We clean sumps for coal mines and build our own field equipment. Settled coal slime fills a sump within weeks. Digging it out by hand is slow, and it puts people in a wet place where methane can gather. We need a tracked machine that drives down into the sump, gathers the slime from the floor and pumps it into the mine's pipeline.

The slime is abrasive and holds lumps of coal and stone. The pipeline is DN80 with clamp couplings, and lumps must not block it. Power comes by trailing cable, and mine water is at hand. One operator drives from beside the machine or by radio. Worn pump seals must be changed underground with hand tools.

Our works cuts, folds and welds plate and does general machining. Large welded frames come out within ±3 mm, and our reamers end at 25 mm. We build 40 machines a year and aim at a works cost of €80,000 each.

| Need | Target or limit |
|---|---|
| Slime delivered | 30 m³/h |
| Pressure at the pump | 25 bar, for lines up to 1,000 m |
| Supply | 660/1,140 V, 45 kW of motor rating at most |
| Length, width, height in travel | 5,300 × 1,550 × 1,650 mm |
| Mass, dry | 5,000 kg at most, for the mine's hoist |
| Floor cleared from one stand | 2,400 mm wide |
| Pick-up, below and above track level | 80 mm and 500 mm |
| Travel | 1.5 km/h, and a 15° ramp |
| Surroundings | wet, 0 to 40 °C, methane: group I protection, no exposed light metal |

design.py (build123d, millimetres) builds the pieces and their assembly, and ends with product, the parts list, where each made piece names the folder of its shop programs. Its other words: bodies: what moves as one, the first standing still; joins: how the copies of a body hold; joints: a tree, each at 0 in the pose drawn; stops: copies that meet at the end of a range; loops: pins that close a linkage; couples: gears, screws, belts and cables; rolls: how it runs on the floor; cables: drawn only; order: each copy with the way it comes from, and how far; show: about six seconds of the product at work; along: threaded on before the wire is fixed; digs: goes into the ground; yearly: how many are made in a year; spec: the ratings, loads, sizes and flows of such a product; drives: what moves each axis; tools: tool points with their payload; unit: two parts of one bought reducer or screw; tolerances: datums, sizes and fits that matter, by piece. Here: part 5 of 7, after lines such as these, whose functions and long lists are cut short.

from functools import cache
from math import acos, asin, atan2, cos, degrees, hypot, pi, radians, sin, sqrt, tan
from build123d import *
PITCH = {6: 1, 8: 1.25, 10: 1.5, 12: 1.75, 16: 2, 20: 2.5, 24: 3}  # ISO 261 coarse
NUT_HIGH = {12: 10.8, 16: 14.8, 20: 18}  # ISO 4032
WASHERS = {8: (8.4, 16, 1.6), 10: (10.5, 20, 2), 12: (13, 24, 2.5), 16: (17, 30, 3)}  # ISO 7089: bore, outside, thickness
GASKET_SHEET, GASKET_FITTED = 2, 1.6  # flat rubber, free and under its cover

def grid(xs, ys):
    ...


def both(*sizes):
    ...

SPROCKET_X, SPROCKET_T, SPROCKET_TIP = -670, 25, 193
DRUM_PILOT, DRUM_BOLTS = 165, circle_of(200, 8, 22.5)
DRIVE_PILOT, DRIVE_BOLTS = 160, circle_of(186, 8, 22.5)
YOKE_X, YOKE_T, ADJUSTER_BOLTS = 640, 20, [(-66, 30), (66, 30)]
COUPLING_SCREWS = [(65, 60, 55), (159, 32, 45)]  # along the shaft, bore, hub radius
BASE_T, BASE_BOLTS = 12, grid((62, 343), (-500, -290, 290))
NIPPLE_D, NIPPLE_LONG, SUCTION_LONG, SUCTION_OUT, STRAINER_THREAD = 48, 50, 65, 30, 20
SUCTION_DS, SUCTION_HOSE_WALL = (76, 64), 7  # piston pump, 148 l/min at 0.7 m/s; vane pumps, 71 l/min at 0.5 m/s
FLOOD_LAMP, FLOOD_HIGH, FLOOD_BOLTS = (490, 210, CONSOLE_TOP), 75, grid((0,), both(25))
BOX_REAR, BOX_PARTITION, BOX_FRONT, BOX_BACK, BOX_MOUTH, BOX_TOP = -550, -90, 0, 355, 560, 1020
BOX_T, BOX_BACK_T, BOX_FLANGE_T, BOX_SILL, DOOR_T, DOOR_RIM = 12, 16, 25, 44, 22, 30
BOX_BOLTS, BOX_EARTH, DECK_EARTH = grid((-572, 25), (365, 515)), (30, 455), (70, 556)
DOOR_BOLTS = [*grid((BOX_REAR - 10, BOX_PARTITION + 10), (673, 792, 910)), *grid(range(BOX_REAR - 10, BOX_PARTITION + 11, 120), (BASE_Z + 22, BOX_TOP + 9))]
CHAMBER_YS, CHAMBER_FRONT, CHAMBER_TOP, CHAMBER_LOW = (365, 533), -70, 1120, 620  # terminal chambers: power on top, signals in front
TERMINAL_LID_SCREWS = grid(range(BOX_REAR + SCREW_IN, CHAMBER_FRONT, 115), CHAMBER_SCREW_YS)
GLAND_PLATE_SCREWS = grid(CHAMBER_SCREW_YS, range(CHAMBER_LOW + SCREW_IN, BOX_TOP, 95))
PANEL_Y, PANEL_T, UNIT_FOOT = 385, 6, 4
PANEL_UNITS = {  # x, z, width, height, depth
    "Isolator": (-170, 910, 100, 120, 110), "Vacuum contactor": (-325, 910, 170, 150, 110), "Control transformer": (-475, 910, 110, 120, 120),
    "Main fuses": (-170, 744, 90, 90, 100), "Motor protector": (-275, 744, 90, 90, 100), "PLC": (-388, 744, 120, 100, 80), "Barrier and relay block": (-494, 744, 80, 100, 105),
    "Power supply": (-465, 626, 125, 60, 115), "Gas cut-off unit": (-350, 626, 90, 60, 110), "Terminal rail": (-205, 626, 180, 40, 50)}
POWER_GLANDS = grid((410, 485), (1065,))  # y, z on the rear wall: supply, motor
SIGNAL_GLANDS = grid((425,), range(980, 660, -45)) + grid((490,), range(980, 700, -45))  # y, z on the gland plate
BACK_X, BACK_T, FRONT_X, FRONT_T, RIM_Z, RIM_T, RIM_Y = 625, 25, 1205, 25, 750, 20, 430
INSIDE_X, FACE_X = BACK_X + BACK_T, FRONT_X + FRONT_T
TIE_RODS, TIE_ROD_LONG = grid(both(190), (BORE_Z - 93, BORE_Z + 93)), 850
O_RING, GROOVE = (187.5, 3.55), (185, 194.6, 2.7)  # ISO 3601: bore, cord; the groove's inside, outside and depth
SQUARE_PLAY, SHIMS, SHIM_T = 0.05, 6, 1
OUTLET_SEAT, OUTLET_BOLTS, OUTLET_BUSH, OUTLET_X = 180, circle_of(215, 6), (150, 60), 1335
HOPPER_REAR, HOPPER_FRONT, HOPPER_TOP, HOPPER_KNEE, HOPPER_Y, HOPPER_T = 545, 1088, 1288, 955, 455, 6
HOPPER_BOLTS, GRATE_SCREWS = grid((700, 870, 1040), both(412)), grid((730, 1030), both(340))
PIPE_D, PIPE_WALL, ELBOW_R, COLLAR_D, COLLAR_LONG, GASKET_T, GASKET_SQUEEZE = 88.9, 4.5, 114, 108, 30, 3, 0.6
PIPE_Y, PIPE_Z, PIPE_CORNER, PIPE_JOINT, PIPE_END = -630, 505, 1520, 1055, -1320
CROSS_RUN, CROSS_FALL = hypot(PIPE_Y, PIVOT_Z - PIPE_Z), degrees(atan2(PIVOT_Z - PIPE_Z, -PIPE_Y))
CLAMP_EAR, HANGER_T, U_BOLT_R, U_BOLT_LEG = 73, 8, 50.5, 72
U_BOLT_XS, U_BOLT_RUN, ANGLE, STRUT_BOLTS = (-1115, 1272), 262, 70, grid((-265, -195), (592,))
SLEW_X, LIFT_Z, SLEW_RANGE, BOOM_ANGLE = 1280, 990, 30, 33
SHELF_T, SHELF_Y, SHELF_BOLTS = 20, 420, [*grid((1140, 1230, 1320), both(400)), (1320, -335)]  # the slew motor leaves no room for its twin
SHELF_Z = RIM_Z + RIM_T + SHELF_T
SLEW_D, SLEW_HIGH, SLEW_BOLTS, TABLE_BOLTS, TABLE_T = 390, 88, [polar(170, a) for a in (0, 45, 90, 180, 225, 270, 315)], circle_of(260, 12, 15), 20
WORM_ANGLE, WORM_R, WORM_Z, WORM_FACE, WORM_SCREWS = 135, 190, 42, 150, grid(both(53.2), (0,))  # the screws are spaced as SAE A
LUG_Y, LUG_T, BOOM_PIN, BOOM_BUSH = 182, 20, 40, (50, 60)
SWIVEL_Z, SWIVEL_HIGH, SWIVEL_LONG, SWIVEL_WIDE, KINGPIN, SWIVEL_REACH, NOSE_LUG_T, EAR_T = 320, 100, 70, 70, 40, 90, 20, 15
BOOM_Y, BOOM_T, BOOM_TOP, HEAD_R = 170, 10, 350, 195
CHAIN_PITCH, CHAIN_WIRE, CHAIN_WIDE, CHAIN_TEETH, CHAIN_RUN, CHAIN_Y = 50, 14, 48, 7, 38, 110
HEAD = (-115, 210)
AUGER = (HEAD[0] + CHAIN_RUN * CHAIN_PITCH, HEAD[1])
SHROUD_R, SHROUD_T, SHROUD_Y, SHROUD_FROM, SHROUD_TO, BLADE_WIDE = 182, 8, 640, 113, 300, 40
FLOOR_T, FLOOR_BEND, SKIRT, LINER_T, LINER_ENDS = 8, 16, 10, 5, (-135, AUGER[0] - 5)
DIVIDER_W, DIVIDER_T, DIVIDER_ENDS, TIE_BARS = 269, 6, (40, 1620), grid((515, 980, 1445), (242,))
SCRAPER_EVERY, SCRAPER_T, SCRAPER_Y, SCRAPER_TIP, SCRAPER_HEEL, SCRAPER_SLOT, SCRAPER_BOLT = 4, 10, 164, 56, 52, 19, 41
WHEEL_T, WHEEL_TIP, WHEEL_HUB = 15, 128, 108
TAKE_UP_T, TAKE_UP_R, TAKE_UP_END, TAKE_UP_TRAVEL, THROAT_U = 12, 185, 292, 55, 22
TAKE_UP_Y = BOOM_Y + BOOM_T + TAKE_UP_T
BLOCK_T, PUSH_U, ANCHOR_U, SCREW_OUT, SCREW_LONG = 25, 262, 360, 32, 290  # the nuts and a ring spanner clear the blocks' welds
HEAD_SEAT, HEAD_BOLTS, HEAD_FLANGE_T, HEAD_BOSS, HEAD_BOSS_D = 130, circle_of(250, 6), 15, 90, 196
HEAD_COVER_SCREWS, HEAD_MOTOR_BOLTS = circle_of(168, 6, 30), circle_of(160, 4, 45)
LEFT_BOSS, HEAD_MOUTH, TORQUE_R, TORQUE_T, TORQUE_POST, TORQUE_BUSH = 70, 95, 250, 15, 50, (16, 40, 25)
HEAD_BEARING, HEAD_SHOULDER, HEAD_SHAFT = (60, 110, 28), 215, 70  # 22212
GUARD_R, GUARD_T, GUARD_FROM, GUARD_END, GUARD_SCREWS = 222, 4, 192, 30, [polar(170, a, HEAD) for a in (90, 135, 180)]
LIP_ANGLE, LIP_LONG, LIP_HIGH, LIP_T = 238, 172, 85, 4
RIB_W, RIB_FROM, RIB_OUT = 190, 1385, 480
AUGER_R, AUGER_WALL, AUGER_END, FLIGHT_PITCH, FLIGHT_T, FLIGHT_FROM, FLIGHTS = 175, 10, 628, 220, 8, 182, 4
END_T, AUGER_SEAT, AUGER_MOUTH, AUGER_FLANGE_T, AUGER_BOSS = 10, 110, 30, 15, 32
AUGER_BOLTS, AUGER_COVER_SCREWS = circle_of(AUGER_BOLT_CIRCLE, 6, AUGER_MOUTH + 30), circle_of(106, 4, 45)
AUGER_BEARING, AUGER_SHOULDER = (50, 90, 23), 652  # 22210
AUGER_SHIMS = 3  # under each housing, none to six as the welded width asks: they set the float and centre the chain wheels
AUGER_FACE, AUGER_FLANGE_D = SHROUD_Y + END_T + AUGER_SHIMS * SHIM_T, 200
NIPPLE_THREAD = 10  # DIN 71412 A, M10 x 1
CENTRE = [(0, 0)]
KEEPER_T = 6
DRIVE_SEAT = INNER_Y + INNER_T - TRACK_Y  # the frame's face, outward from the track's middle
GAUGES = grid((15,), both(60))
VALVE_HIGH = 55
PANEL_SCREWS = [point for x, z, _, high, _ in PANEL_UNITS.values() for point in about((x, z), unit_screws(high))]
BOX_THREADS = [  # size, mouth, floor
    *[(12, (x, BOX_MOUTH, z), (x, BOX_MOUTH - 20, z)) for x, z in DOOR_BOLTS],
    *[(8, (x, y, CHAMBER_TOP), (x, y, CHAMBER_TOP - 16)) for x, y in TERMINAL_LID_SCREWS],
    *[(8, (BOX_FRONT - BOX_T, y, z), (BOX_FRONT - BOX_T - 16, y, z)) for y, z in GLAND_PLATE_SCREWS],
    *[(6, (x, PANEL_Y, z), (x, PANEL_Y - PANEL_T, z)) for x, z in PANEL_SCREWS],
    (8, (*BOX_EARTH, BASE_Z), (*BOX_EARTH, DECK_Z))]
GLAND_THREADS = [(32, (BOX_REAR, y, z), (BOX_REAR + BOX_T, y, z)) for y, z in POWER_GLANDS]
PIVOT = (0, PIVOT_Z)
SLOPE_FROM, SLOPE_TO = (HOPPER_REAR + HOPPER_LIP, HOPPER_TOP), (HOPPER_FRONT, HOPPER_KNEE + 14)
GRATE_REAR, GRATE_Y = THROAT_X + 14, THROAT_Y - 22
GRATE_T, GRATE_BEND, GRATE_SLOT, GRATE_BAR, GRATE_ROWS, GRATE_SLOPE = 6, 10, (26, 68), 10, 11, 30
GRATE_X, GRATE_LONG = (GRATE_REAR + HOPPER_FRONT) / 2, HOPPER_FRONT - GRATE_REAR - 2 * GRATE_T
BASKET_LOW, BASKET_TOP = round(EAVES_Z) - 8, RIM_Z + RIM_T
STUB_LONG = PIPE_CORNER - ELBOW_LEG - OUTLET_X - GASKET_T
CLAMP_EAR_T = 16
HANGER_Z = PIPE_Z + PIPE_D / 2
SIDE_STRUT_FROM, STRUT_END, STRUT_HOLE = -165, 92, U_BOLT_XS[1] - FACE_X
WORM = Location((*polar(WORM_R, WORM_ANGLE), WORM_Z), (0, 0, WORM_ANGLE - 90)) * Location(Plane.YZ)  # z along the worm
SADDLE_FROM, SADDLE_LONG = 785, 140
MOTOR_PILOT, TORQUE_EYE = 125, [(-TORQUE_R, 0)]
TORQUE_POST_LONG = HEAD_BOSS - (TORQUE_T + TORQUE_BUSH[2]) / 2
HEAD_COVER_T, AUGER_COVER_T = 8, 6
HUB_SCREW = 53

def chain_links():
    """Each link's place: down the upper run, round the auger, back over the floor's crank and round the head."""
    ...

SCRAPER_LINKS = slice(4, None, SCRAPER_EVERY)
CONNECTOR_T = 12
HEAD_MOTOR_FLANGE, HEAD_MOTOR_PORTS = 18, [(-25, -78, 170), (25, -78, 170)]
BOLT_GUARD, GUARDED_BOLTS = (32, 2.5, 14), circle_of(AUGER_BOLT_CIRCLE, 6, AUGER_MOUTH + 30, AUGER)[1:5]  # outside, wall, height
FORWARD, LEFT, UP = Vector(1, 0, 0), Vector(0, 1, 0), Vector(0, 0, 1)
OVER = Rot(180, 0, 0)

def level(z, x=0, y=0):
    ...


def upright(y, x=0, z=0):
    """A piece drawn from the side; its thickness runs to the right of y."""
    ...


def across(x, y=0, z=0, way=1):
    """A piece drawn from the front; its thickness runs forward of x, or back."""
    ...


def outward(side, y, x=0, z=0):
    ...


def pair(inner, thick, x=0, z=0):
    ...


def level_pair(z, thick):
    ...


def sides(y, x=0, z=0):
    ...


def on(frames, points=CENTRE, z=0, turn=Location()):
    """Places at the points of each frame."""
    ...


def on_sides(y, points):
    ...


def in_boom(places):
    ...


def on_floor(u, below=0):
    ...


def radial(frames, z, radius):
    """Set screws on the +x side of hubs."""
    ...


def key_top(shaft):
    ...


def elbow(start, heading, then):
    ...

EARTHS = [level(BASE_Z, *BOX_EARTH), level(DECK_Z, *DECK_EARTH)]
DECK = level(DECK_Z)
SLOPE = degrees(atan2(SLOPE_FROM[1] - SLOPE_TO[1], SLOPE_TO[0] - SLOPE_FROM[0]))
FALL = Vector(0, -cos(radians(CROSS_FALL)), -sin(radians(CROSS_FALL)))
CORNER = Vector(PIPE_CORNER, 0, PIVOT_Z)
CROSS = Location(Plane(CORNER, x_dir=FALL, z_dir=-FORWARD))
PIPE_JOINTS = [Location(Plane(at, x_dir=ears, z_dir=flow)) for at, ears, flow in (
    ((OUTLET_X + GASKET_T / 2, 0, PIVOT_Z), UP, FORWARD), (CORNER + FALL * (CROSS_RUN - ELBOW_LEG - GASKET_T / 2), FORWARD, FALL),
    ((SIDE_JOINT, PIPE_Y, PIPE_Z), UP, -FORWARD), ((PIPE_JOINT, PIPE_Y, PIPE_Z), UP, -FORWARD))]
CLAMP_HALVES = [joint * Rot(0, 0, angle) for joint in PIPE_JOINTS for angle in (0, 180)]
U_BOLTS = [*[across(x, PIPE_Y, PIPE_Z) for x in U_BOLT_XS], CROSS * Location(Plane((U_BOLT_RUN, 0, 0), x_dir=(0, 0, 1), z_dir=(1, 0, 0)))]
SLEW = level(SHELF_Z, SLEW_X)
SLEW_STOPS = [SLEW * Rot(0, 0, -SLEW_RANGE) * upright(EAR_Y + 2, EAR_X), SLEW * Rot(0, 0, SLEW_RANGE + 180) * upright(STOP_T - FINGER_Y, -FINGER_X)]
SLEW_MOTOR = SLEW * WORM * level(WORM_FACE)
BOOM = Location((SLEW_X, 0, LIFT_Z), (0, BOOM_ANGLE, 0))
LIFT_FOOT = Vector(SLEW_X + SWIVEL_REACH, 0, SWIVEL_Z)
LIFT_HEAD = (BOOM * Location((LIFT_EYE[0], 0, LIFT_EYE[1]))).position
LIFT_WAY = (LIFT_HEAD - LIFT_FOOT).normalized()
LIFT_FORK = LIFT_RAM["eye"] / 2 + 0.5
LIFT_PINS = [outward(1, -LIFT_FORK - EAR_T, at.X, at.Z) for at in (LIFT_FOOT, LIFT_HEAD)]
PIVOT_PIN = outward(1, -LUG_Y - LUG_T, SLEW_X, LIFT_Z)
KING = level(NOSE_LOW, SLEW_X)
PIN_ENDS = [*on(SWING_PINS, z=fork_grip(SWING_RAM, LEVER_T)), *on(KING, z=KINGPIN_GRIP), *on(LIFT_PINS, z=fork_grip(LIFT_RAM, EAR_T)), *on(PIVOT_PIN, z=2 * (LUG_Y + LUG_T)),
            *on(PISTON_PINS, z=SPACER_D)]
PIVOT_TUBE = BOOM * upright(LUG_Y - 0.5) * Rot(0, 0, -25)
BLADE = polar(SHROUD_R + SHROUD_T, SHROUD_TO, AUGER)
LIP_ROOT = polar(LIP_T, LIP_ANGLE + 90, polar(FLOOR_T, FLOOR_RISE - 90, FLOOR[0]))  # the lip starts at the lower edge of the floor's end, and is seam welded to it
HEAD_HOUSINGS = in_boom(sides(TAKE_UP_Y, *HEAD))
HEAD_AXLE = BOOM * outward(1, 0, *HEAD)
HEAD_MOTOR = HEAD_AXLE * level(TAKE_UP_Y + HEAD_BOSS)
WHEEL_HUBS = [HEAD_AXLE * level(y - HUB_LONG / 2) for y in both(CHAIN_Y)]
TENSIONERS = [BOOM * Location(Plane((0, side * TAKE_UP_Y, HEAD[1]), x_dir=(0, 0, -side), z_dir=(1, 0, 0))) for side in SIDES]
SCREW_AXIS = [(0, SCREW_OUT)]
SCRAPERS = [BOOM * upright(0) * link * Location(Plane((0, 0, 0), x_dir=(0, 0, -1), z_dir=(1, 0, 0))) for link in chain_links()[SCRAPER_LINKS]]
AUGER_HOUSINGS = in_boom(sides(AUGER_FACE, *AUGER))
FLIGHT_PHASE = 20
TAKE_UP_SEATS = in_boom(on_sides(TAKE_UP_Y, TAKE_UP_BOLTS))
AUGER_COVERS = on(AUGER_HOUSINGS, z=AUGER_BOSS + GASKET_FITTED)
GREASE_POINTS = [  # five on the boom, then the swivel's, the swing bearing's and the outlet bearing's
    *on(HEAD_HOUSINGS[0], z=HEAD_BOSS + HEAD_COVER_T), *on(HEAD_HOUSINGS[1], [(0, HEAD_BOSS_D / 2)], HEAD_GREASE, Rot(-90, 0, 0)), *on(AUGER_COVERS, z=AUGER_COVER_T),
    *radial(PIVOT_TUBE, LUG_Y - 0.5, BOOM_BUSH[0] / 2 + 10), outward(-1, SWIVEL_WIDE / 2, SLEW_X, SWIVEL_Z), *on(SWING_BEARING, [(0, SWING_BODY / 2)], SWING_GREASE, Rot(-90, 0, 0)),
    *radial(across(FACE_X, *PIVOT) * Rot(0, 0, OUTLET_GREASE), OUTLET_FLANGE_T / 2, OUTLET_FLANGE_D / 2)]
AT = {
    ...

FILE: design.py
    "Chamber screw": on(level(CHAMBER_TOP + BOX_T), TERMINAL_LID_SCREWS) + on(across(BOX_FRONT), GLAND_PLATE_SCREWS),
    "Box bolt": on(DECK, BOX_BOLTS, BASE_T),
    "Earth washer": EARTHS,
    "Earth screw": on(EARTHS, z=WASHERS[8][2]),
    "Door screw": [outward(1, BOX_MOUTH + DOOR_T, *at) for at in DOOR_BOLTS],
    "Isolator": [outward(1, PANEL_Y, *PANEL_UNITS["Isolator"][:2])],
    "Main fuses": [outward(1, PANEL_Y, *PANEL_UNITS["Main fuses"][:2])],
    "Vacuum contactor": [outward(1, PANEL_Y, *PANEL_UNITS["Vacuum contactor"][:2])],
    "Motor protector": [outward(1, PANEL_Y, *PANEL_UNITS["Motor protector"][:2])],
    "Control transformer": [outward(1, PANEL_Y, *PANEL_UNITS["Control transformer"][:2])],
    "Power supply": [outward(1, PANEL_Y, *PANEL_UNITS["Power supply"][:2])],
    "Gas cut-off unit": [outward(1, PANEL_Y, *PANEL_UNITS["Gas cut-off unit"][:2])],
    "PLC": [outward(1, PANEL_Y, *PANEL_UNITS["PLC"][:2])],
    "Barrier and relay block": [outward(1, PANEL_Y, *PANEL_UNITS["Barrier and relay block"][:2])],
    "Terminal rail": [outward(1, PANEL_Y, *PANEL_UNITS["Terminal rail"][:2])],
    "Panel screw": [outward(1, PANEL_Y + UNIT_FOOT, *at) for at in PANEL_SCREWS],
    "Power gland": [across(BOX_REAR, *at, way=-1) for at in POWER_GLANDS],
    "Signal gland": on(across(BOX_FRONT), SIGNAL_GLANDS),
    # Hopper and pipe
    "Hopper base": [level(RIM_Z + RIM_T)],
    "Right hopper side": [Location()],
    "Left hopper side": [Location()],
    "Hopper back": [Location()],
    "Hopper back rim": [level(HOPPER_TOP)],
    "Hopper side rim": [Location((SLOPE_FROM[0], y, HOPPER_TOP), (0, SLOPE, 0)) for y in both(HOPPER_Y - HOPPER_T / 2)],
    "Hopper bolt": on(level(RIM_Z), HOPPER_BOLTS, 0, OVER),
    "Grate": [level(0, GRATE_X)],
    "Grate side": [level(0, GRATE_X) * Rot(0, 0, angle) for angle in (180, 0)],
    "Grate end": [across(GRATE_REAR), across(HOPPER_FRONT - GRATE_T)],
    "Grate screw": on(level(BASKET_TOP + GRATE_T), GRATE_SCREWS),
    "Side strut": [upright(SIDE_STRUT_FROM, FACE_X, HANGER_Z)],
    "Strut bolt": on(across(FACE_X + HANGER_T), STRUT_BOLTS),
    "Pipe collar": [joint * turn * level(-GASKET_T / 2) for joint in PIPE_JOINTS for turn in (Location(), OVER)][1:] + [across(PIPE_END, PIPE_Y, PIPE_Z, -1), across(OUTLET_X, *PIVOT)],
    "Outlet stub": [across(PIPE_CORNER - ELBOW_R - STUB_LONG, *PIVOT)],
    "Pipe elbow": [elbow(CORNER - FORWARD * ELBOW_R, FORWARD, FALL), elbow(CORNER + FALL * (CROSS_RUN - ELBOW_R), FALL, -FORWARD)],
    "Cross pipe": [CROSS * across(ELBOW_R)],
    "Short pipe": [across(PIPE_JOINT + GASKET_T / 2 + COLLAR_LONG, PIPE_Y, PIPE_Z)],
    "Long pipe": [across(PIPE_END + COLLAR_LONG, PIPE_Y, PIPE_Z)],
    "Pipe gasket": on(PIPE_JOINTS, z=-(GASKET_T + GASKET_SQUEEZE) / 2),
    "Pipe clamp half": CLAMP_HALVES,
    "Clamp bolt": on(CLAMP_HALVES, [(CLAMP_EAR, CLAMP_EAR_T)], 0, Rot(-90, 0, 0)),
    "U-bolt": U_BOLTS,
    "U-bolt nut": on(U_BOLTS, grid(both(U_BOLT_R), (PIPE_D / 2 + HANGER_T,)), 0, Rot(-90, 0, 0)),
    # Turntable and lift
    "Shelf": on(SLEW, z=-SHELF_T),
    "Slew stop": SLEW_STOPS,
    "Shelf bolt": on(level(SHELF_Z), SHELF_BOLTS),
    "Slew housing": [SLEW],
    "Slew ring": [SLEW],
    "Slew motor": [SLEW_MOTOR],
    "Slew worm": [SLEW_MOTOR],
    "Slew motor screw": on(SLEW_MOTOR, WORM_SCREWS, 12),
    "Slew bolt": on(SLEW, SLEW_BOLTS, -SHELF_T, OVER),
    "Turntable": on(SLEW, z=SLEW_HIGH),
    "Boom lug": pair(LUG_Y, LUG_T, SLEW_X, LIFT_Z),
    "Table bolt": on(SLEW, TABLE_BOLTS, SLEW_HIGH + TABLE_T),
    "Swivel block": [level(SWIVEL_Z - SWIVEL_HIGH / 2, SLEW_X)],
    "Swivel ear": pair(LIFT_FORK, EAR_T, LIFT_FOOT.X, SWIVEL_Z),
    "Kingpin": [KING],
    "Lift cylinder": [Location(Plane(LIFT_FOOT, x_dir=LIFT_WAY, z_dir=LIFT_WAY.cross(LEFT)))],
    "Lift rod": [Location(Plane(LIFT_HEAD, x_dir=LIFT_WAY, z_dir=LIFT_WAY.cross(LEFT)))],
    "Lift pin": LIFT_PINS,
    "Boom pin": [PIVOT_PIN],
    "Pin keeper": PIN_ENDS,
    "Keeper bolt": on(PIN_ENDS, z=KEEPER_T),
    "Lift pin cap": on(LIFT_PINS[1:], z=-8, turn=OVER),
    "Boom pin cap": on(PIVOT_PIN, z=-8, turn=OVER),
    # Boom
    "Boom side": in_boom(pair(BOOM_Y, BOOM_T)),
    "Boom floor": in_boom([upright(0)]),
    "Floor liner": in_boom([upright(0)]),
    "Boom divider": in_boom([upright(0)]),
    "Pivot tube": [PIVOT_TUBE],
    "Boom bush": in_boom(sides(LUG_Y - 0.5 - BOOM_BUSH[1])),
    "Lift saddle": [on_floor(SADDLE_FROM, FLOOR_T + SKIRT)],
    "Lift lug": in_boom(pair(LIFT_FORK, EAR_T)),
    "Discharge lip": in_boom([Location((LIP_ROOT[0], 0, LIP_ROOT[1]), (0, -LIP_ANGLE, 0)) * OVER]),
    "Shroud": in_boom(pair(BOOM_Y + BOOM_T, SHROUD_Y - BOOM_Y - BOOM_T, *AUGER)),
    "Centre pan": in_boom([upright(0, *AUGER)]),
    "Lip blade": in_boom([Location((BLADE[0], 0, BLADE[1]), (0, 270 - SHROUD_TO, 0))]),
    "Shroud end": in_boom(pair(SHROUD_Y, END_T, *AUGER)),
    "Shroud rib": in_boom(level_pair(RIB_W, SHROUD_T)),
    "Anchor pad": in_boom(pair(BOOM_Y + BOOM_T, TAKE_UP_T)),
    "Anchor block": on(TENSIONERS, z=ANCHOR_U),
    "Tie bar": in_boom(on(upright(BOOM_Y), TIE_BARS)),
    "Tie boss": in_boom(on_sides(BOOM_Y + BOOM_T, TIE_BARS)),
    "Tie bar bolt": in_boom(on_sides(BOOM_Y + BOOM_T, TIE_BARS)),
    "Head shaft": [HEAD_AXLE],
    "Wheel key": [HEAD_AXLE * level(y) for y in both(CHAIN_Y)],
    "Wheel hub": WHEEL_HUBS,
    "Wheel set screw": radial(WHEEL_HUBS, HUB_SCREW, key_top(HEAD_SHAFT) + 12),
    "Scraper chain wheel": in_boom([upright(y + WHEEL_T / 2, *axis) for axis in (HEAD, AUGER) for y in both(CHAIN_Y)]),
    "Take-up plate": in_boom(pair(BOOM_Y + BOOM_T, TAKE_UP_T)),
    "Push block": on(TENSIONERS, z=PUSH_U),
    "Take-up washer": TAKE_UP_SEATS,
    "Take-up bolt": on(TAKE_UP_SEATS, z=WASHERS[10][2]),
    "Tension screw": on(TENSIONERS, SCREW_AXIS, PUSH_U + SCREW_LONG),
    "Tension nut": on(TENSIONERS, SCREW_AXIS, ANCHOR_U - NUT_HIGH[20]),
    "Lock nut": on(TENSIONERS, SCREW_AXIS, ANCHOR_U + BLOCK_T),
    "Right head housing": HEAD_HOUSINGS[:1],
    "Left head housing": HEAD_HOUSINGS[1:],
    "Head flange": HEAD_HOUSINGS,
    "Head bearing inner": on(HEAD_HOUSINGS, z=HEAD_SHOULDER - TAKE_UP_Y),
    "Head bearing outer": on(HEAD_HOUSINGS, z=HEAD_SHOULDER - TAKE_UP_Y),
    "Head seal": on(HEAD_HOUSINGS, z=2 - TAKE_UP_T - BOOM_T),
    "Motor end seal": on(HEAD_HOUSINGS[1], z=LEFT_BOSS - 11),
    "Head housing bolt": on(HEAD_HOUSINGS, HEAD_BOLTS, HEAD_FLANGE_T),
    "Head cover": on(HEAD_HOUSINGS[:1], z=HEAD_BOSS),
    "Head cover screw": on(HEAD_HOUSINGS[:1], HEAD_COVER_SCREWS, HEAD_BOSS + HEAD_COVER_T),
    "Head motor": [HEAD_MOTOR],
    "Head motor shaft": [HEAD_MOTOR],
    "Head motor bolt": on(HEAD_MOTOR, HEAD_MOTOR_BOLTS, HEAD_MOTOR_FLANGE),
    "Torque arm": on(HEAD_MOTOR, z=-TORQUE_T),
    "Torque post": on(HEAD_HOUSINGS[1], TORQUE_EYE),
    "Torque bush": on(HEAD_HOUSINGS[1], TORQUE_EYE, TORQUE_POST_LONG),
    "Torque bolt": on(HEAD_HOUSINGS[1], TORQUE_EYE, TORQUE_POST_LONG + TORQUE_BUSH[2]),
    "Auger tube": in_boom([upright(AUGER_END, *AUGER)]),
    "Auger stub": in_boom(sides(AUGER_END, *AUGER)),
    "Left-hand flight": [BOOM * outward(-1, FLIGHT_FROM + k * FLIGHT_PITCH / 2, *AUGER) * Rot(0, 0, FLIGHT_PHASE + 180 * k) for k in range(FLIGHTS)],
    "Right-hand flight": [BOOM * outward(1, FLIGHT_FROM + k * FLIGHT_PITCH / 2, *AUGER) * Rot(0, 0, 180 - FLIGHT_PHASE + 180 * k) for k in range(FLIGHTS)],
    "Auger housing": AUGER_HOUSINGS,
    "Auger shim": [housing * level(-k * SHIM_T) for housing in AUGER_HOUSINGS for k in range(AUGER_SHIMS, 0, -1)],
    "Bolt guard": in_boom(on_sides(AUGER_FACE + AUGER_FLANGE_T, GUARDED_BOLTS)),
    "Auger bearing inner": in_boom(sides(AUGER_SHOULDER, *AUGER)),
    "Auger bearing outer": in_boom(sides(AUGER_SHOULDER, *AUGER)),
    "Auger seal": on(AUGER_HOUSINGS, z=SHROUD_Y - AUGER_FACE),
    "Auger housing washer": on(AUGER_HOUSINGS, AUGER_BOLTS, AUGER_FLANGE_T),
    "Auger housing bolt": on(AUGER_HOUSINGS, AUGER_BOLTS, AUGER_FLANGE_T + WASHERS[12][2]),
    "Auger gasket": on(AUGER_HOUSINGS, z=AUGER_BOSS + (GASKET_FITTED - GASKET_SHEET) / 2),
    "Auger cover": AUGER_COVERS,
    "Auger cover screw": on(AUGER_COVERS, AUGER_COVER_SCREWS, AUGER_COVER_T),
    "Grease nipple": GREASE_POINTS,
    "Scraper chain": in_boom([upright(y) for y in both(CHAIN_Y)]),
    "Scraper": SCRAPERS,
    "Scraper bolt": on(SCRAPERS, grid(both(CHAIN_Y), (SCRAPER_BOLT,)), SCRAPER_T),
    "Guard cheek": in_boom(pair(TAKE_UP_Y, GUARD_T)),
    "Guard hood": in_boom([upright(0)]),
    "Guard screw": in_boom(on_sides(TAKE_UP_Y + GUARD_T, GUARD_SCREWS)),
}

# Materials, finishes and the units that are bought

S355, S235, C45, ALLOY, WEAR = "structural steel S355", "mild steel S235", "steel C45", "alloy steel 42CrMo4", "wear steel 450 HB"
BRONZE, STAINLESS, NITRILE = "phosphor bronze", "stainless steel 304", "rubber NBR"
ORANGE, BLACK, GRAPHITE, YELLOW = "#d93a20 paint", "#17181d paint", "#454859 paint", "#e2c21c paint"
BLUE, RED, GREY, RUBBER = "#2342b0 plastic", "#c01818 plastic", "grey plastic", "black rubber"
BRIGHT, ZINC, DARK = "steel", "zinc steel", "blackened steel"

MOTOR = "flameproof three-phase motor 225M B35, 45 kW, 1480 rpm, 660/1140 V, with thermistors"
COUPLING = "jaw coupling size 65, 940 N m, bored 60 and 32"
PUMP = "power-limited piston pump 100 cm3 with double vane pump 32 + 16 cm3 and priority valve, SAE C"
TRAVEL_DRIVE = "hydraulic travel drive: 30 cm3 piston motor, 45:1 planetary gearbox, spring-applied brake, counterbalance valve, 220 bar"
TRACK_CHAIN = "steel crawler track chain, 76.2 pitch, 55 links with 200 grouser shoes"
TRACK_ROLLER = "track roller 80 for 76.2 pitch, with floating seals"
SLEW_DRIVE = "enclosed slewing drive 12 inch: four-point ball bearing, 78:1 worm gearbox, 100 cm3 orbital hydraulic motor"
LIFT_CYLINDER = "hydraulic cylinder 63/35 x 280, with load-holding valve, eyes with greased spherical plain bearings for 30 mm pins, 180 bar"
SWING_CYLINDER = "hydraulic cylinder 50/30 x 110, cushioned, eyes with greased spherical plain bearings for 25 mm pins, 180 bar"

DRIVE_CYLINDER = "hydraulic cylinder 80/50 x 700, cushioned, with make-up valves, front flange, spigot rod end, 180 bar"
CONVEYOR_MOTOR = "orbital hydraulic motor 500 cm3, 210 bar, 40 keyed shaft"
BEARING_22212, BEARING_22210 = "spherical roller bearing 22212", "spherical roller bearing 22210"
HEAD_LAMP, WORK_LAMP = "flameproof LED head lamp 24 V 18 W", "flameproof LED flood lamp 24 V 24 W"
SIGNAL_STATION = "flameproof signal box with 24 V horn, start button and emergency stop button, 2 NC"
STOP_STATION = "flameproof emergency stop button station, 2 NC"
ENCLOSURE = "certified flameproof enclosure Ex d I, 460 x 490 x 205, with two terminal chambers, power and control bushings, hinged door and door-interlocked isolator handle"
MINE_CAMERA = "intrinsically safe Ethernet camera, 24 V 4 W"
HEAVY_WASHER_NAME = "heavy washer DIN 7349 for M16, 17 x 40 x 6"


def made(material, finish, **more):
    return dict(material=material, finish=finish, **more)


def bought(name, kilograms, finish, material="steel", **more):
    return dict(bought=name, grams=round(1000 * kilograms, 1), finish=finish, material=material, **more)


def standard(name, finish=ZINC):
    return dict(bought=name, finish=finish)


def thread(size, start, end, pitch=None, male=False):
    return {"male": male, "d": size, "pitch": pitch or PITCH[size], "from": list(start), "to": list(end)}


def tapped(points, size, start, end, pitch=None, male=False, frame=Location()):
    """Threads along z in a piece, made or bought."""
    return [thread(size, *[(frame * Location((x, y, z))).position for z in (start, end)], pitch, male) for x, y in points]


def hub_thread(index):
    at, bore, radius = COUPLING_SCREWS[index]
    return [thread(10, (key_top(bore), 0, at), (radius, 0, at))]


def connector_threads():
    return [t for link in chain_links()[SCRAPER_LINKS] for t in tapped([(0, SCRAPER_BOLT)], 10, -CONNECTOR_T, 0, frame=link * Rot(0, 90, 0))]


PIECES = {
    # Undercarriage
    "Frame inner plate": made(S355, ORANGE),
    "Frame outer plate": made(S355, ORANGE),
    "Frame nose plate": made(S355, ORANGE),
    "Roller web": made(S355, ORANGE),
    "Slide rail": made(S355, ORANGE),
    "Rail guide": made(S355, ORANGE),
    "Idler rail": made(WEAR, ORANGE),
    "Bulkhead": made(S355, ORANGE),
    "Peg web": made(S355, ORANGE),
    "Lifting peg": made(S355, ORANGE),
    "Peg cap": bought("push-on cap 52 x 11", 0.01, BLUE, "TPE"),
    "Peg tag": made(STAINLESS, STAINLESS),
    "Cross beam": made(S355, ORANGE),
    "Post": made(S355, ORANGE),
    "Upper drive rib": made(S355, ORANGE),
    "Lower drive rib": made(S355, ORANGE),
    "Main beam": made(S355, ORANGE),
    "Pump pad": made(S355, ORANGE),
    "Rear tie": made(S355, ORANGE),
    "Right deck": made(S355, ORANGE),
    "Left deck": made(S355, ORANGE),
    "Bed cheek": made(S355, ORANGE),
    "Motor bed": made(S355, ORANGE),
    "Pipe hanger": made(S235, ORANGE),
    "Roller shaft": bought(TRACK_ROLLER, 3.1, BLACK),
    "Roller shell": bought(TRACK_ROLLER, 3.8, BLACK),
    "Roller bolt": standard("ISO4017 M12x35"),
    "Track adjuster": bought("track adjuster with grease cylinder and recoil spring, preloaded to 55 kN", 26, BLACK, threads=tapped(ADJUSTER_BOLTS, 12, 0, 20)),
    "Adjuster bolt": standard("ISO4017 M12x30"),
    "Yoke plate": made(S355, BLACK),
    "Yoke arm": made(S355, BLACK),
    "Idler slide": made(S355, BLACK),
    "Yoke bolt": standard("ISO4017 M12x35"),
    "Idler": bought("track idler 302 for 76.2 pitch, bronze bushed, with floating seals", 26, BLACK),
    "Idler axle": made(ALLOY, BRIGHT),
    "Axle set screw": standard("ISO4026 M10x20", DARK),
    "Travel motor": bought(TRAVEL_DRIVE, 32, BLACK, threads=tapped(DRIVE_BOLTS, 12, DRIVE_SEAT, DRIVE_SEAT + 20)),
    "Travel drum": bought(TRAVEL_DRIVE, 18, GRAPHITE, threads=tapped(DRUM_BOLTS, 12, -SPROCKET_T / 2 - 18, -SPROCKET_T / 2)),
    "Drive bolt": standard("ISO4017 M12x30"),
    "Crawler drive sprocket wheel": made(C45, BLACK),
    "Sprocket bolt": standard("ISO4762 M12x40", DARK),
    "Crawler track chain": bought(TRACK_CHAIN, 190, BLACK),
    "Crawler track pins": bought(TRACK_CHAIN, 18, ZINC),
    "Hose cover": made(S235, ORANGE),
    "Grease cover": made(S235, ORANGE),
    "Yoke cover": made(S235, ORANGE),
    "Grease plug": bought("blanking plug for a 20 hole", 0.01, RUBBER, "rubber NBR"),
    "Cover screw": standard("ISO4762 M8x12", DARK),
    # Sludge pump
    "Housing back": made(S355, ORANGE, threads=tapped(TIE_RODS, 20, 0, BACK_T)),
    "Trough": made(S235, ORANGE),
    "Dump ring": made(S235, ORANGE),
    "Dump gasket": made(NITRILE, RUBBER),
    "Dump flap": made(S235, ORANGE),
    "Dump bolt": standard("ISO4017 M16x30"),
    "Right cheek": made(S235, ORANGE),
    "Left cheek": made(S235, ORANGE),
    "Housing front": made(S355, ORANGE),
    "Housing rim": made(S355, ORANGE),
    "Housing foot": made(S355, ORANGE),
    "Foot rib": made(S355, ORANGE),
    "Trough rib": made(S355, ORANGE),
    "Swing anchor": made(S355, ORANGE),
    "Hose guide": made(S235, ORANGE),
    "Guide trim": bought("rubber edge trim for 8 mm plate, 420 long", 0.03, RUBBER, "rubber NBR"),
    "Nose lug": made(S355, ORANGE),
    "Cross strut": made(S235, ORANGE),
    "Wear plate": made(ALLOY, BRIGHT),
    "Wear plate screw": standard("ISO4762 M12x40", DARK),
    "Port seal": standard(f"ORING {O_RING[0]}x{O_RING[1]}", RUBBER),
    "Cutting ring": made(ALLOY, BRIGHT),
    "Ring cushion": bought("rubber spring ring 180 x 196 x 14 for an S-tube pump", 0.07, RUBBER, "rubber NBR"),
    "Inlet neck": made(S355, BLACK),
    "S-tube": made("cast steel", BLACK),
    "Outlet journal": made(S355, "chrome"),
    "Swing arm": made(S355, BLACK),
    "Swing rib": made(S355, BLACK),
    "Swing hub": made(S355, BLACK),
    "Swing shaft": made(ALLOY, BRIGHT),
    "Thrust washer": made(BRONZE, BRONZE),
    "Thrust pin": bought("spring pin ISO8752 4 x 12", 0.0007, DARK),
    "Shaft keeper": made(S355, BLACK),
    "Valve shim": made(STAINLESS, STAINLESS),
    "Shaft bolt": standard("ISO4017 M20x55"),
    "Swing lever": made(S355, BLACK),
    "Swing bearing": made(S355, ORANGE),
    "Swing bush": made(BRONZE, BRONZE),
    "Swing seal": bought("press-in wiper seal 80 x 95 x 10, polyurethane", 0.02, RUBBER, "TPU"),
    "Swing bearing bolt": standard("ISO4017 M12x35"),
    "Outlet bearing": made(S355, ORANGE),
    "Outlet flange": made(S355, ORANGE),
    "Outlet bush": bought("bronze bush 130 x 150 x 60 with grease groove and holes", 2.1, BRONZE, BRONZE),
    "Bush keeper": made(S355, ZINC),
    "Bush keeper screw": standard("ISO4762 M6x25", DARK),
    "Outlet seal": bought("rod seal 130 x 150 x 12, polyurethane u-cup", 0.04, RUBBER, "TPU"),
    "Outlet wiper": bought("press-in wiper seal 130 x 144 x 10, polyurethane", 0.03, RUBBER, "TPU"),
    "Outlet bolt": standard("ISO4017 M12x40"),
    "Swing cylinder": bought(SWING_CYLINDER, 3, ORANGE),
    "Swing rod": bought(SWING_CYLINDER, 2.2, "chrome"),
    "Swing pin": made(ALLOY, ZINC),
    "Delivery cylinder": made(C45, "chrome"),
    "Tie rod": standard(f"ROD M20x{TIE_ROD_LONG}"),
    "Bonded seal": bought("bonded seal M20, 20.7 x 28 x 1.5, nitrile, 400 bar", 0.002, ZINC),
    "Drain plug": bought("screw plug DIN908 M20x1.5, steel, hexagon socket 10", 0.042, ZINC, threads=tapped(CENTRE, 20, -14, 0, 1.5, male=True)),
    "Tie rod nut": standard("ISO4032 M20"),
    "Water box front": made(S355, ORANGE),
    "Water box back": made(S355, ORANGE),
    "Water box wall": made(S355, ORANGE),
    "Water box foot": made(S355, ORANGE),
    "Water box rib": made(S355, ORANGE),
    "Water box lid": made(S235, ORANGE),
    "Lid bolt": standard("ISO4017 M8x16"),
    "Stroke switch": bought("intrinsically safe proximity switch M18 x 1, long body, 8 mm range, 24 V", 0.25, ZINC, "stainless steel 304", threads=tapped(CENTRE, 18, -20, 0, 1, male=True)),
    "Drive cylinder": bought(DRIVE_CYLINDER, 19.5, ORANGE),
    "Drive rod": bought(DRIVE_CYLINDER, 14.5, "chrome"),
    "Drive cylinder bolt": standard("ISO4017 M16x45"),
    "Piston spacer": made(C45, ZINC),
    "Piston stem": made(C45, ZINC),
    "Piston pin": made(ALLOY, ZINC),
    "Piston core": made(C45, ZINC),
    "Piston cup": bought("polyurethane piston cup DN180 for a concrete pump", 0.5, "#d9b23a plastic", "TPU"),
    "Piston disc": made(S355, ZINC),
    "Piston bolt": standard("ISO4017 M20x100"),
    "Pump foot bolt": standard("ISO4017 M16x40"),
    "Housing foot washer": bought(HEAVY_WASHER_NAME, 0.048, ZINC),
    "Pump washer": bought(HEAVY_WASHER_NAME, 0.048, ZINC),
    "Pump shim": made(S235, ZINC),
    "Housing foot bolt": standard("ISO4017 M16x45"),
    "Pump pad bolt": standard("ISO4017 M16x55"),
    # Power unit
    "Motor stator": bought(MOTOR, 310, "#2c438f paint", "cast iron"),
    "Motor rotor": bought(MOTOR, 105, BRIGHT),
    "Motor foot bolt": standard("ISO4017 M16x50"),
    "Motor hub": bought(COUPLING, 4.6, BRIGHT, threads=hub_thread(0)),
    "Coupling spider": bought(COUPLING, 0.2, "#d9b23a plastic", "TPU"),
    "Pump hub": bought(COUPLING, 2.9, BRIGHT, threads=hub_thread(1)),
    "Motor hub screw": standard("ISO4026 M10x20", DARK),
    "Pump hub screw": standard("ISO4026 M10x25", DARK),
    "Bell motor flange": made(S355, ORANGE),
    "Bell barrel": made(S355, ORANGE),
    "Window plug": bought("push-in plug 70", 0.03, RUBBER, "rubber NBR"),
    "Bell rib": made(S355, ORANGE),
    "Bell pump flange": made(S355, ORANGE),
    "Bell bolt": standard("ISO4762 M16x60", DARK),
    "Bell nut": standard("ISO4032 M16"),
    "Pump stack": bought(PUMP, 98, GRAPHITE, "cast iron"),
    "Pump shaft": bought(PUMP, 9.7, BRIGHT),
    "Pump bolt": standard("ISO4017 M12x35"),
    # Tank and console
    "Tank base": made(S235, ORANGE),
    "Tank side": made(S235, ORANGE),
    "Plinth plate": made(S235, ORANGE),
    "Tank hood": made(S235, ORANGE),
    "Tank belly": made(S235, ORANGE),
    "Tank floor": made(S235, ORANGE),
    "Tank baffle": made(S235, ORANGE),
    "Tank stay": made(S235, ORANGE),
    "Stay foot": made(S235, ORANGE),
    "Hose nipple": made(S235, "#b9bcc0 paint"),
    "Suction nipple": bought("weld nipple M76 x 2, 65 long", 0.46, ZINC, S235, threads=tapped(CENTRE, SUCTION_DS[0], SUCTION_LONG - STRAINER_THREAD - 4, SUCTION_LONG, 2, male=True)),
    "Suction strainer": bought("pleated suction strainer M76 x 2, 400 l/min, 125 micron, with bypass", 1.1, ZINC, STAINLESS, threads=tapped(CENTRE, SUCTION_DS[0], 0, STRAINER_THREAD, 2)),
    "Vane pump nipple": bought("weld nipple M64 x 2, 65 long", 0.38, ZINC, S235, threads=tapped(CENTRE, SUCTION_DS[1], SUCTION_LONG - STRAINER_THREAD - 4, SUCTION_LONG, 2, male=True)),
    "Vane pump strainer": bought("pleated suction strainer M64 x 2, 250 l/min, 125 micron, with bypass", 0.9, ZINC, STAINLESS, threads=tapped(CENTRE, SUCTION_DS[1], 0, STRAINER_THREAD, 2)),
    "Manhole ring": made(S235, ORANGE),
    "Manhole gasket": made(NITRILE, RUBBER),
    "Manhole lid": made(S235, ORANGE),
    "Manhole bolt": standard("ISO4017 M8x20"),
    "Breather boss": made(S235, ORANGE),
    "Drain boss": made(S235, ORANGE),
    "Filter ring": made(S235, ORANGE),
    "Gauge pad": made(S235, ORANGE),
    "Block pad": made(S235, ORANGE),
    "Filter pad": made(S235, ORANGE),
    "Lamp shelf": made(S235, ORANGE),
    "Signal pad": made(S235, ORANGE),
    "Console": made(S235, ORANGE),
    "Window trim": bought("rubber edge trim for 8 mm plate, 650 long", 0.04, RUBBER, "rubber NBR"),
    "Console top": made(S235, ORANGE),
    "Base bolt": standard("ISO4017 M12x30"),
    "Breather": bought("filler breather M30 x 1.5, 10 micron", 0.3, ORANGE, threads=tapped(CENTRE, 30, -12, 0, 1.5, male=True)),
    "Return filter": bought("tank-top return filter with cast iron head and steel bowl, three inlets, 250 l/min, 25 micron", 6.5, GRAPHITE, "cast iron"),  # Ex group I allows no light metal outside
    "Return filter bolt": standard("ISO4017 M8x20"),
    "Level gauge": bought("oil level gauge 127 in a stainless steel guard, with level switch and thermostat", 0.6, STAINLESS, STAINLESS),
    "Level gauge bolt": standard("ISO4017 M10x25"),
    "Relief block": bought("relief and unloading valve block, set to 140 bar, with pressure sensor", 7, GRAPHITE),
    "Pumping block": bought("pumping manifold with two flameproof 4/3 solenoid valves, 24 V 1.2 A each", 9.5, GRAPHITE),
    "Block bolt": standard("ISO4762 M10x25", DARK),
    "Head lamp": bought(HEAD_LAMP, 3, ORANGE),
    "Head lamp bezel": bought(HEAD_LAMP, 0.8, "#e8e8e8 paint"),
    "Lamp bolt": standard("ISO4017 M8x16"),
    "Signal box": bought(SIGNAL_STATION, 5, "#f0561e paint", "cast iron"),
    "Right stop button": bought(SIGNAL_STATION, 0.03, RED, "PA6"),
    "Camera": bought(MINE_CAMERA, 0.7, "#f0561e paint"),
    "Camera window": bought(MINE_CAMERA, 0.1, ZINC),
    "Signal screw": standard("ISO4762 M8x16", DARK),
    "Data plate": made(STAINLESS, STAINLESS),
    "Circuit plate": made(STAINLESS, STAINLESS),
    "Approval plate": made(STAINLESS, STAINLESS),
    "Hand valve": bought("five-spool flow-sharing valve, 80 l/min, with pressure compensators, spools for 33, 33, 11, 45 and 10 l/min, levers, a 220 bar relief, port reliefs and 24 V 0.8 A pilot solenoids", 14, GRAPHITE, "cast iron", threads=tapped(GAUGES, 12, VALVE_HIGH - 12, VALVE_HIGH, 1.5)),
    "Valve bolt": standard("ISO4762 M10x25", DARK),
    "Pressure gauge": bought("glycerine pressure gauge 63, 0 to 400 bar, M12 x 1.5", 0.2, STAINLESS, STAINLESS, threads=tapped(CENTRE, 12, -10, 0, 1.5, male=True)),
    "Flood lamp": bought(WORK_LAMP, 3, ORANGE, threads=tapped(FLOOD_BOLTS, 8, 0, 8)),
    "Flood lamp glass": bought(WORK_LAMP, 0.2, "#f2f2f2 plastic", "glass"),
    "Flood lamp bolt": standard("ISO4017 M8x20"),
    "Stop box": bought(STOP_STATION, 2, YELLOW, "cast iron"),
    "Left stop button": bought(STOP_STATION, 0.03, RED, "PA6"),
    "Gas sensor": bought("methane sensor with cut-off contact, 24 V 0.1 A", 1.2, STAINLESS, STAINLESS),
    "Pump station": bought("intrinsically safe three-button station, 24 V", 1.2, YELLOW, "cast iron"),
    "Radio receiver": bought("intrinsically safe radio receiver and video link, 24 V 0.2 A, for a hand-held remote", 1, STAINLESS, STAINLESS),
    "Station screw": standard("ISO4762 M8x16", DARK),
    "Cooler": bought("shell and tube oil cooler, 12 kW, for mine water, with a bleed cock", 22, GRAPHITE),
    "Accumulator": bought("bladder accumulator 2.5 l, 210 bar, on a safety block with check valve, 160 bar relief and normally open flameproof dump valve 24 V 1.2 A", 16, "#2c438f paint"),
    "Supply socket": bought("flameproof cable coupler socket 1140 V 125 A, keyed, with pilot and earth", 4, YELLOW, "cast iron"),
    "Pressure filter": bought("pressure filter, 110 l/min, 10 micron, 315 bar", 7, GRAPHITE),
    "Stand bolt": standard("ISO4017 M12x25"),
    # Control box
    "Control box": bought(ENCLOSURE, 123, ORANGE, threads=[thread(*hole) for hole in BOX_THREADS] + [thread(*hole, 1.5) for hole in GLAND_THREADS]),
    "Box door": bought(ENCLOSURE, 49, ORANGE),
    "Isolator handle": bought(ENCLOSURE, 0.5, BLACK),
    "Terminal lid": bought(ENCLOSURE, 7.5, ORANGE),
    "Gland plate": bought(ENCLOSURE, 5.8, ORANGE, threads=tapped(SIGNAL_GLANDS, 20, 0, BOX_T, 1.5)),
    "Chamber screw": standard("ISO4762 M8x25", DARK),
    "Box bolt": standard("ISO4017 M12x30"),
    "Earth washer": standard("ISO7089 M8"),
    "Earth screw": standard("ISO4017 M8x12"),
    "Door screw": standard("ISO4762 M12x40", DARK),
    "Isolator": bought("three-pole isolating switch 1140 V 80 A, with shrouded line terminals and door coupling", 2, GREY, "PA6 V0"),
    "Main fuses": bought("three-pole fuse holder 1140 V with 63 A motor fuses", 1.1, GREY, "PA6 V0"),
    "Vacuum contactor": bought("vacuum contactor 1140 V 80 A, 36 V coil", 4, GREY, "PA6 V0"),
    "Motor protector": bought("motor protection relay 20 to 80 A: overload, earth leakage, thermistor", 0.8, GREY, "PA6 V0"),
    "Control transformer": bought("control transformer 660/1140 V to 220 and 36 V, 630 VA, fused", 8, GRAPHITE),
    "Power supply": bought("power supply 220 V to 24 V 15 A", 1.3, ZINC, "aluminium"),
    "Gas cut-off unit": bought("methane cut-off unit 24 V with sealed 2 Ah NiMH back-up battery, intrinsically safe sensor supply, two trip contacts and pilot diode", 1.4, GREY, "PA6 V0"),
    "PLC": bought("PLC 24 V, 24 inputs, 24 transistor outputs 2 A with free-wheel diodes, 4 analogue inputs, Ethernet", 0.6, GREY, "PA6 V0"),
    "Barrier and relay block": bought("safety relay with eight intrinsically safe barriers, 24 V", 0.9, "#e2c21c plastic", "PA6 V0"),
    "Terminal rail": bought("two-tier terminal rail, 64 x 2.5 mm2, with earth terminals that bond to the panel and a partition for the intrinsically safe lines", 0.8, GREY, "PA6 V0"),
    "Panel screw": standard("ISO4762 M6x10", DARK),
    "Power gland": bought("flameproof cable gland M32 x 1.5 with strain clamp", 0.16, "brass", "brass", threads=tapped(CENTRE, 32, -12, 0, 1.5, male=True)),
    "Signal gland": bought("flameproof cable gland M20 x 1.5", 0.08, "brass", "brass", threads=tapped(CENTRE, 20, -12, 0, 1.5, male=True)),
    # Hopper and pipe
    "Hopper base": made(S235, ORANGE),
    "Right hopper side": made(S235, ORANGE, inside=BLACK),
    "Left hopper side": made(S235, ORANGE, inside=BLACK),
    "Hopper back": made(S235, BLACK),
    "Hopper back rim": made(S235, ORANGE),
    "Hopper side rim": made(S235, ORANGE),
    "Hopper bolt": standard("ISO4017 M10x30"),
    "Grate": made(S355, BLACK),
    "Grate side": made(S355, BLACK),
    "Grate end": made(S355, BLACK),
    "Grate screw": standard("ISO4762 M10x25", DARK),
    "Side strut": made(S235, ORANGE),
    "Strut bolt": standard("ISO4762 M12x30", DARK),
    "Pipe collar": made(S355, BLACK),
    "Outlet stub": made(S355, BLACK),
    "Pipe elbow": bought("butt-weld elbow EN 10253, DN80, 90 degrees, long radius", 1.7, BLACK, S235),
    "Cross pipe": made(S355, BLACK),
    "Short pipe": made(S355, BLACK),
    "Long pipe": made(S355, BLACK),
    "Pipe gasket": bought("gasket for a DN80 clamp coupling", 0.02, RUBBER, "rubber NBR"),
    "Pipe clamp half": bought("half of a DN80 two-bolt clamp coupling, 40 bar", 0.6, BLACK, threads=[dict(male=False, d=10, pitch=PITCH[10], **{"from": [-CLAMP_EAR, 1, 0], "to": [-CLAMP_EAR, CLAMP_EAR_T, 0]})]),
    "Clamp bolt": standard("ISO4762 M10x30", DARK),
    "U-bolt": made(S235, "#d9c64a paint"),
    "U-bolt nut": standard("ISO4032 M12"),
    # Turntable and lift
    "Shelf": made(S355, ORANGE),
    "Slew stop": made(S355, ORANGE),
    "Shelf bolt": standard("ISO4762 M16x40", DARK),
    "Slew housing": bought(SLEW_DRIVE, 38, ORANGE, "ductile iron", threads=tapped(SLEW_BOLTS, 16, 0, 24) + tapped(WORM_SCREWS, 10, WORM_FACE - 16, WORM_FACE, frame=WORM)),
    "Slew ring": bought(SLEW_DRIVE, 24, BLACK, threads=tapped(TABLE_BOLTS, 12, SLEW_HIGH - 24, SLEW_HIGH)),
    "Slew motor": bought(SLEW_DRIVE, 4.8, BLACK, "cast iron"),
    "Slew worm": bought(SLEW_DRIVE, 3, BRIGHT),
    "Slew motor screw": standard("ISO4762 M10x25", DARK),
    "Slew bolt": standard("ISO4017 M16x40"),
    "Turntable": made(S355, ORANGE),
    "Boom lug": made(S355, ORANGE),
    "Table bolt": standard("ISO4762 M12x40", DARK),
    "Swivel block": made(S355, ORANGE),
    "Swivel ear": made(S355, ORANGE),
    "Kingpin": made(ALLOY, ZINC),
    "Lift cylinder": bought(LIFT_CYLINDER, 7.6, ORANGE),
    "Lift rod": bought(LIFT_CYLINDER, 5.3, "chrome"),
    "Lift pin": made(ALLOY, ZINC),
    "Boom pin": made(ALLOY, ZINC),
    "Pin keeper": made(S235, ZINC),
    "Keeper bolt": standard("ISO4017 M10x20"),
    "Lift pin cap": bought("push-on cap 42 x 7", 0.01, BLUE, "TPE"),
    "Boom pin cap": bought("push-on cap 52 x 7", 0.01, BLUE, "TPE"),
    # Boom
    "Boom side": made(S355, ORANGE),
    "Boom floor": made(S355, ORANGE),
    "Floor liner": made(WEAR, BLACK),
    "Boom divider": made(S355, BLACK),
    "Pivot tube": made(S355, ORANGE),
    "Boom bush": made(BRONZE, BRONZE),
    "Lift saddle": made(S355, ORANGE),
    "Lift lug": made(S355, ORANGE),
    "Discharge lip": made(S235, ORANGE),
    "Shroud": made(S235, ORANGE, inside=BLACK),
    "Centre pan": made(S235, ORANGE, inside=BLACK),
    "Lip blade": made(WEAR, BLACK),
    "Shroud end": made(S355, ORANGE),
    "Shroud rib": made(S355, ORANGE),
    "Anchor pad": made(S355, ORANGE),
    "Anchor block": made(S355, ORANGE),
    "Tie bar": made(S355, BLACK),
    "Tie boss": made(S235, ORANGE),
    "Tie bar bolt": standard("ISO4762 M16x35", DARK),
    "Head shaft": made(ALLOY, BRIGHT),
    "Wheel key": bought("parallel key DIN6885 A 20 x 12 x 63, steel C45", 0.11, BRIGHT),
    "Wheel hub": made(S355, BLACK),
    "Wheel set screw": standard("ISO4026 M10x12", DARK),
    "Scraper chain wheel": made(WEAR, BLACK),
    "Take-up plate": made(S355, ORANGE),
    "Push block": made(S355, ORANGE, threads=tapped(SCREW_AXIS, 20, 0, BLOCK_T)),
    "Take-up washer": standard("ISO7089 M10", DARK),
    "Take-up bolt": standard("ISO4762 M10x25", DARK),
    "Tension screw": standard(f"ROD M20x{SCREW_LONG}", ORANGE),
    "Tension nut": standard("ISO4032 M20", ORANGE),
    "Lock nut": standard("ISO4032 M20", ORANGE),
    "Right head housing": made(S355, ORANGE),
    "Left head housing": made(S355, ORANGE),
    "Head flange": made(S355, ORANGE),
    "Head bearing inner": bought(BEARING_22212, 0.5, BRIGHT),
    "Head bearing outer": bought(BEARING_22212, 0.65, BRIGHT),
    "Head seal": bought("rotary shaft seal 70 x 110 x 12, type AS, nbr", 0.08, RUBBER, "rubber NBR"),
    "Motor end seal": bought("rotary shaft seal 60 x 95 x 10, type AS, nbr", 0.06, RUBBER, "rubber NBR"),
    "Head housing bolt": standard("ISO4017 M10x25", ORANGE),
    "Head cover": made(S235, ORANGE),
    "Head cover screw": standard("ISO4762 M8x20", ORANGE),
    "Head motor": bought(CONVEYOR_MOTOR, 19, BLACK, "cast iron"),
    "Head motor shaft": bought(CONVEYOR_MOTOR, 4, BRIGHT),
    "Head motor bolt": standard("ISO4762 M12x30", DARK),
    "Torque arm": made(S355, BLACK),
    "Torque post": made(S355, ORANGE),
    "Torque bush": bought("bonded torque arm bush 16 x 40 x 25, with steel sleeves", 0.1, DARK),
    "Torque bolt": standard("ISO4017 M16x50"),
    "Auger tube": made(S355, BLACK),
    "Auger stub": made(S355, BLACK),
    "Left-hand flight": made(S235, BLACK),
    "Right-hand flight": made(S235, BLACK),
    "Auger housing": made(S355, ORANGE),
    "Auger shim": made(STAINLESS, STAINLESS),
    "Bolt guard": made(S235, ORANGE),
    "Auger bearing inner": bought(BEARING_22210, 0.28, BRIGHT),
    "Auger bearing outer": bought(BEARING_22210, 0.35, BRIGHT),
    "Auger seal": bought("cassette seal for slurry 60 x 90 x 10, nbr", 0.06, RUBBER, "rubber NBR"),
    "Auger housing washer": standard("ISO7089 M12", ORANGE),
    "Auger housing bolt": standard("ISO4762 M12x35", ORANGE),
    "Auger gasket": made(NITRILE, RUBBER),
    "Auger cover": made(S235, ORANGE),
    "Auger cover screw": standard("ISO4762 M6x16", ORANGE),
    "Grease nipple": bought("cone grease nipple M10 x 1, straight, plain head", 0.006, ZINC, threads=tapped(CENTRE, NIPPLE_THREAD, -5.5, 0, 1, male=True)),
    "Scraper chain": bought("round-link mining chain 14 x 50, 90 links, with 22 scraper connectors", 21, BLACK, threads=connector_threads()),
    "Scraper": made(WEAR, BLACK),
    "Scraper bolt": standard("ISO4762 M10x20", DARK),
    "Guard cheek": made(S235, ORANGE),
    "Guard hood": made(S235, ORANGE, inside=BLACK),
    "Guard screw": standard("ISO4762 M8x12", ORANGE),
}
for piece, entry in PIECES.items():
    if "bought" not in entry:
        entry["folder"] = piece.lower().replace(" ", "_").replace("-", "_")


def copies(*names):
    """The copies of the pieces named; a copy's own name stands for itself."""
    return [copy for name in names for copy in ([f"{name}-{k + 1}" for k in range(len(AT[name]))] if name in AT else [name])]


def half(side, *names):
    """The right or the left half of each piece's copies."""
    return [copy for name in names for k, copy in enumerate(copies(name)) if (2 * k >= len(AT[name])) == (side > 0)]


def place_of(copy):
    name, _, number = copy.rpartition("-")
    return AT[name][int(number) - 1]


def joined(how, first, *others):
    """Joins each copy of the others to the copy of the first that stands in the same place in its list."""
    hosts, joins = copies(first), []
    for other in map(copies, others):
        count = max(len(hosts), len(other))
        joins += [[hosts[k * len(hosts) // count], other[k * len(other) // count], how] for k in range(count)]
    return joins


def welded(first, *others):
    """MAG fillet welds, with a leg of 0.7 times the thinner plate."""
    return joined("weld", first, *others)


JOINS = [
    *welded("Frame inner plate", "Roller web", "Slide rail", "Bulkhead", "Peg web"),
    *welded("Frame outer plate", "Roller web", "Slide rail", "Frame nose plate", "Lifting peg", "Peg web"),
    *welded("Frame nose plate", "Roller web", "Slide rail"), *welded("Bulkhead", "Roller web"), *welded("Slide rail", "Rail guide", "Peg web"),
    *welded("Cross beam-1", "Frame inner plate", "Post-1", "Post-3"), *welded("Cross beam-2", "Frame inner plate", "Post-2", "Post-4", "Pump pad"),
    *welded("Frame inner plate", "Upper drive rib", "Lower drive rib"), *welded("Post-1", "Upper drive rib-1"), *welded("Post-3", "Upper drive rib-2"),
    *welded("Main beam", "Post", "Rear tie"), *welded("Right deck", "Main beam-1", "Bed cheek"), *welded("Left deck", "Main beam-2"),
    *welded("Motor bed", "Bed cheek", "Pipe hanger"), *welded("Yoke plate", "Yoke arm"), *welded("Yoke arm", "Idler slide"),
    *[[plate, rail, "weld"] for k, plate in enumerate(copies("Frame inner plate", "Frame nose plate")) for rail in copies("Idler rail")[2 * k:2 * k + 2]],
    *joined("press", "Lifting peg", "Peg cap"), *joined("glue", "Frame outer plate", "Peg tag"), *joined("press", "Grease cover", "Grease plug"),
    *welded("Housing back", "Trough", "Housing rim", "Housing foot", "Foot rib", "Trough rib"),
    *welded("Trough", "Right cheek", "Left cheek", "Housing front", "Housing rim", "Trough rib"),
    *welded("Housing rim", "Right cheek", "Left cheek", "Housing front", "Hose guide"), *welded("Housing front", "Right cheek", "Left cheek", "Nose lug", "Cross strut"),
    *welded("Housing foot", "Foot rib"), *welded("Housing foot-2", "Swing anchor"), *welded("Foot rib-2", "Swing anchor-2"), *welded("Trough", "Dump ring"),
    *welded("S-tube", "Inlet neck", "Outlet journal"), *welded("Swing arm", "Inlet neck", "Swing hub-1"), *welded("Swing hub-2", "Swing lever"),
    *welded("Swing rib", "Swing arm", "S-tube"),
    *joined("press", "Swing bearing", "Swing bush", "Swing seal"), *joined("press", "Thrust pin", "Swing bearing", "Thrust washer"),
    *joined("press", "Inlet neck", "Ring cushion"), *joined("press", "Outlet bearing", "Outlet bush"), *joined("press", "Bush keeper", "Outlet wiper"),  # the cutting ring floats on the neck, and may turn
    *joined("press", "Hose guide", "Guide trim"), *joined("press", "Console", "Window trim"),  # edge trims clip over the plate
    *welded("Water box wall", "Water box front", "Water box back", "Water box foot", "Water box rib"), *welded("Water box foot", "Water box rib"),
    *welded("Bell barrel", "Bell motor flange", "Bell pump flange", "Bell rib"), *welded("Bell motor flange", "Bell rib"), *joined("press", "Bell barrel", "Window plug"),
    *welded("Tank hood", "Tank side", "Tank belly", "Tank floor", "Tank base", "Hose nipple", "Manhole ring", "Block pad", "Lamp shelf", "Signal pad",
            "Breather boss", "Filter ring", "Gauge pad", "Drain boss-1", "Drain boss-5"),
    *welded("Tank belly", "Tank side", "Tank floor", "Tank base", "Tank baffle", "Suction nipple", "Vane pump nipple", "Drain boss-2", "Drain boss-3", "Drain boss-4"),
    *welded("Tank base", "Plinth plate", "Console"), *welded("Console", "Console top"), *welded("Tank stay", "Tank side-2", "Stay foot"), *welded("Tank side-2", "Filter pad"),
    *joined("glue", "Tank side-1", "Data plate", "Circuit plate", "Approval plate"),  # no rivet pierces the tank
    *welded("Hopper base", "Right hopper side", "Left hopper side", "Hopper back"), *welded("Hopper back", "Right hopper side", "Left hopper side", "Hopper back rim"),
    *welded("Right hopper side", "Hopper side rim-1"), *welded("Left hopper side", "Hopper side rim-2"),
    *welded("Grate", "Grate side", "Grate end"), *welded("Grate end-1", "Grate side"), *welded("Grate end-2", "Grate side"),
    *welded("Outlet bearing", "Outlet flange", "Pipe collar-9"), *welded("Outlet stub", "Pipe collar-1", "Pipe elbow-1"), *welded("Cross pipe", "Pipe elbow-1", "Pipe collar-2"), *welded("Pipe elbow-2", "Pipe collar-3", "Pipe collar-4"),
    *welded("Short pipe", "Pipe collar-5", "Pipe collar-6"), *welded("Long pipe", "Pipe collar-7", "Pipe collar-8"),
    *welded("Shelf", "Slew stop"), *welded("Turntable", "Boom lug"), *welded("Swivel block", "Swivel ear"),
    *joined("press", "Lift pin-2", "Lift pin cap"), *joined("press", "Boom pin", "Boom pin cap"),
    *welded("Boom side", "Boom floor", "Boom divider", "Pivot tube", "Lift saddle", "Discharge lip", "Shroud", "Shroud rib", "Anchor pad", "Tie boss"),
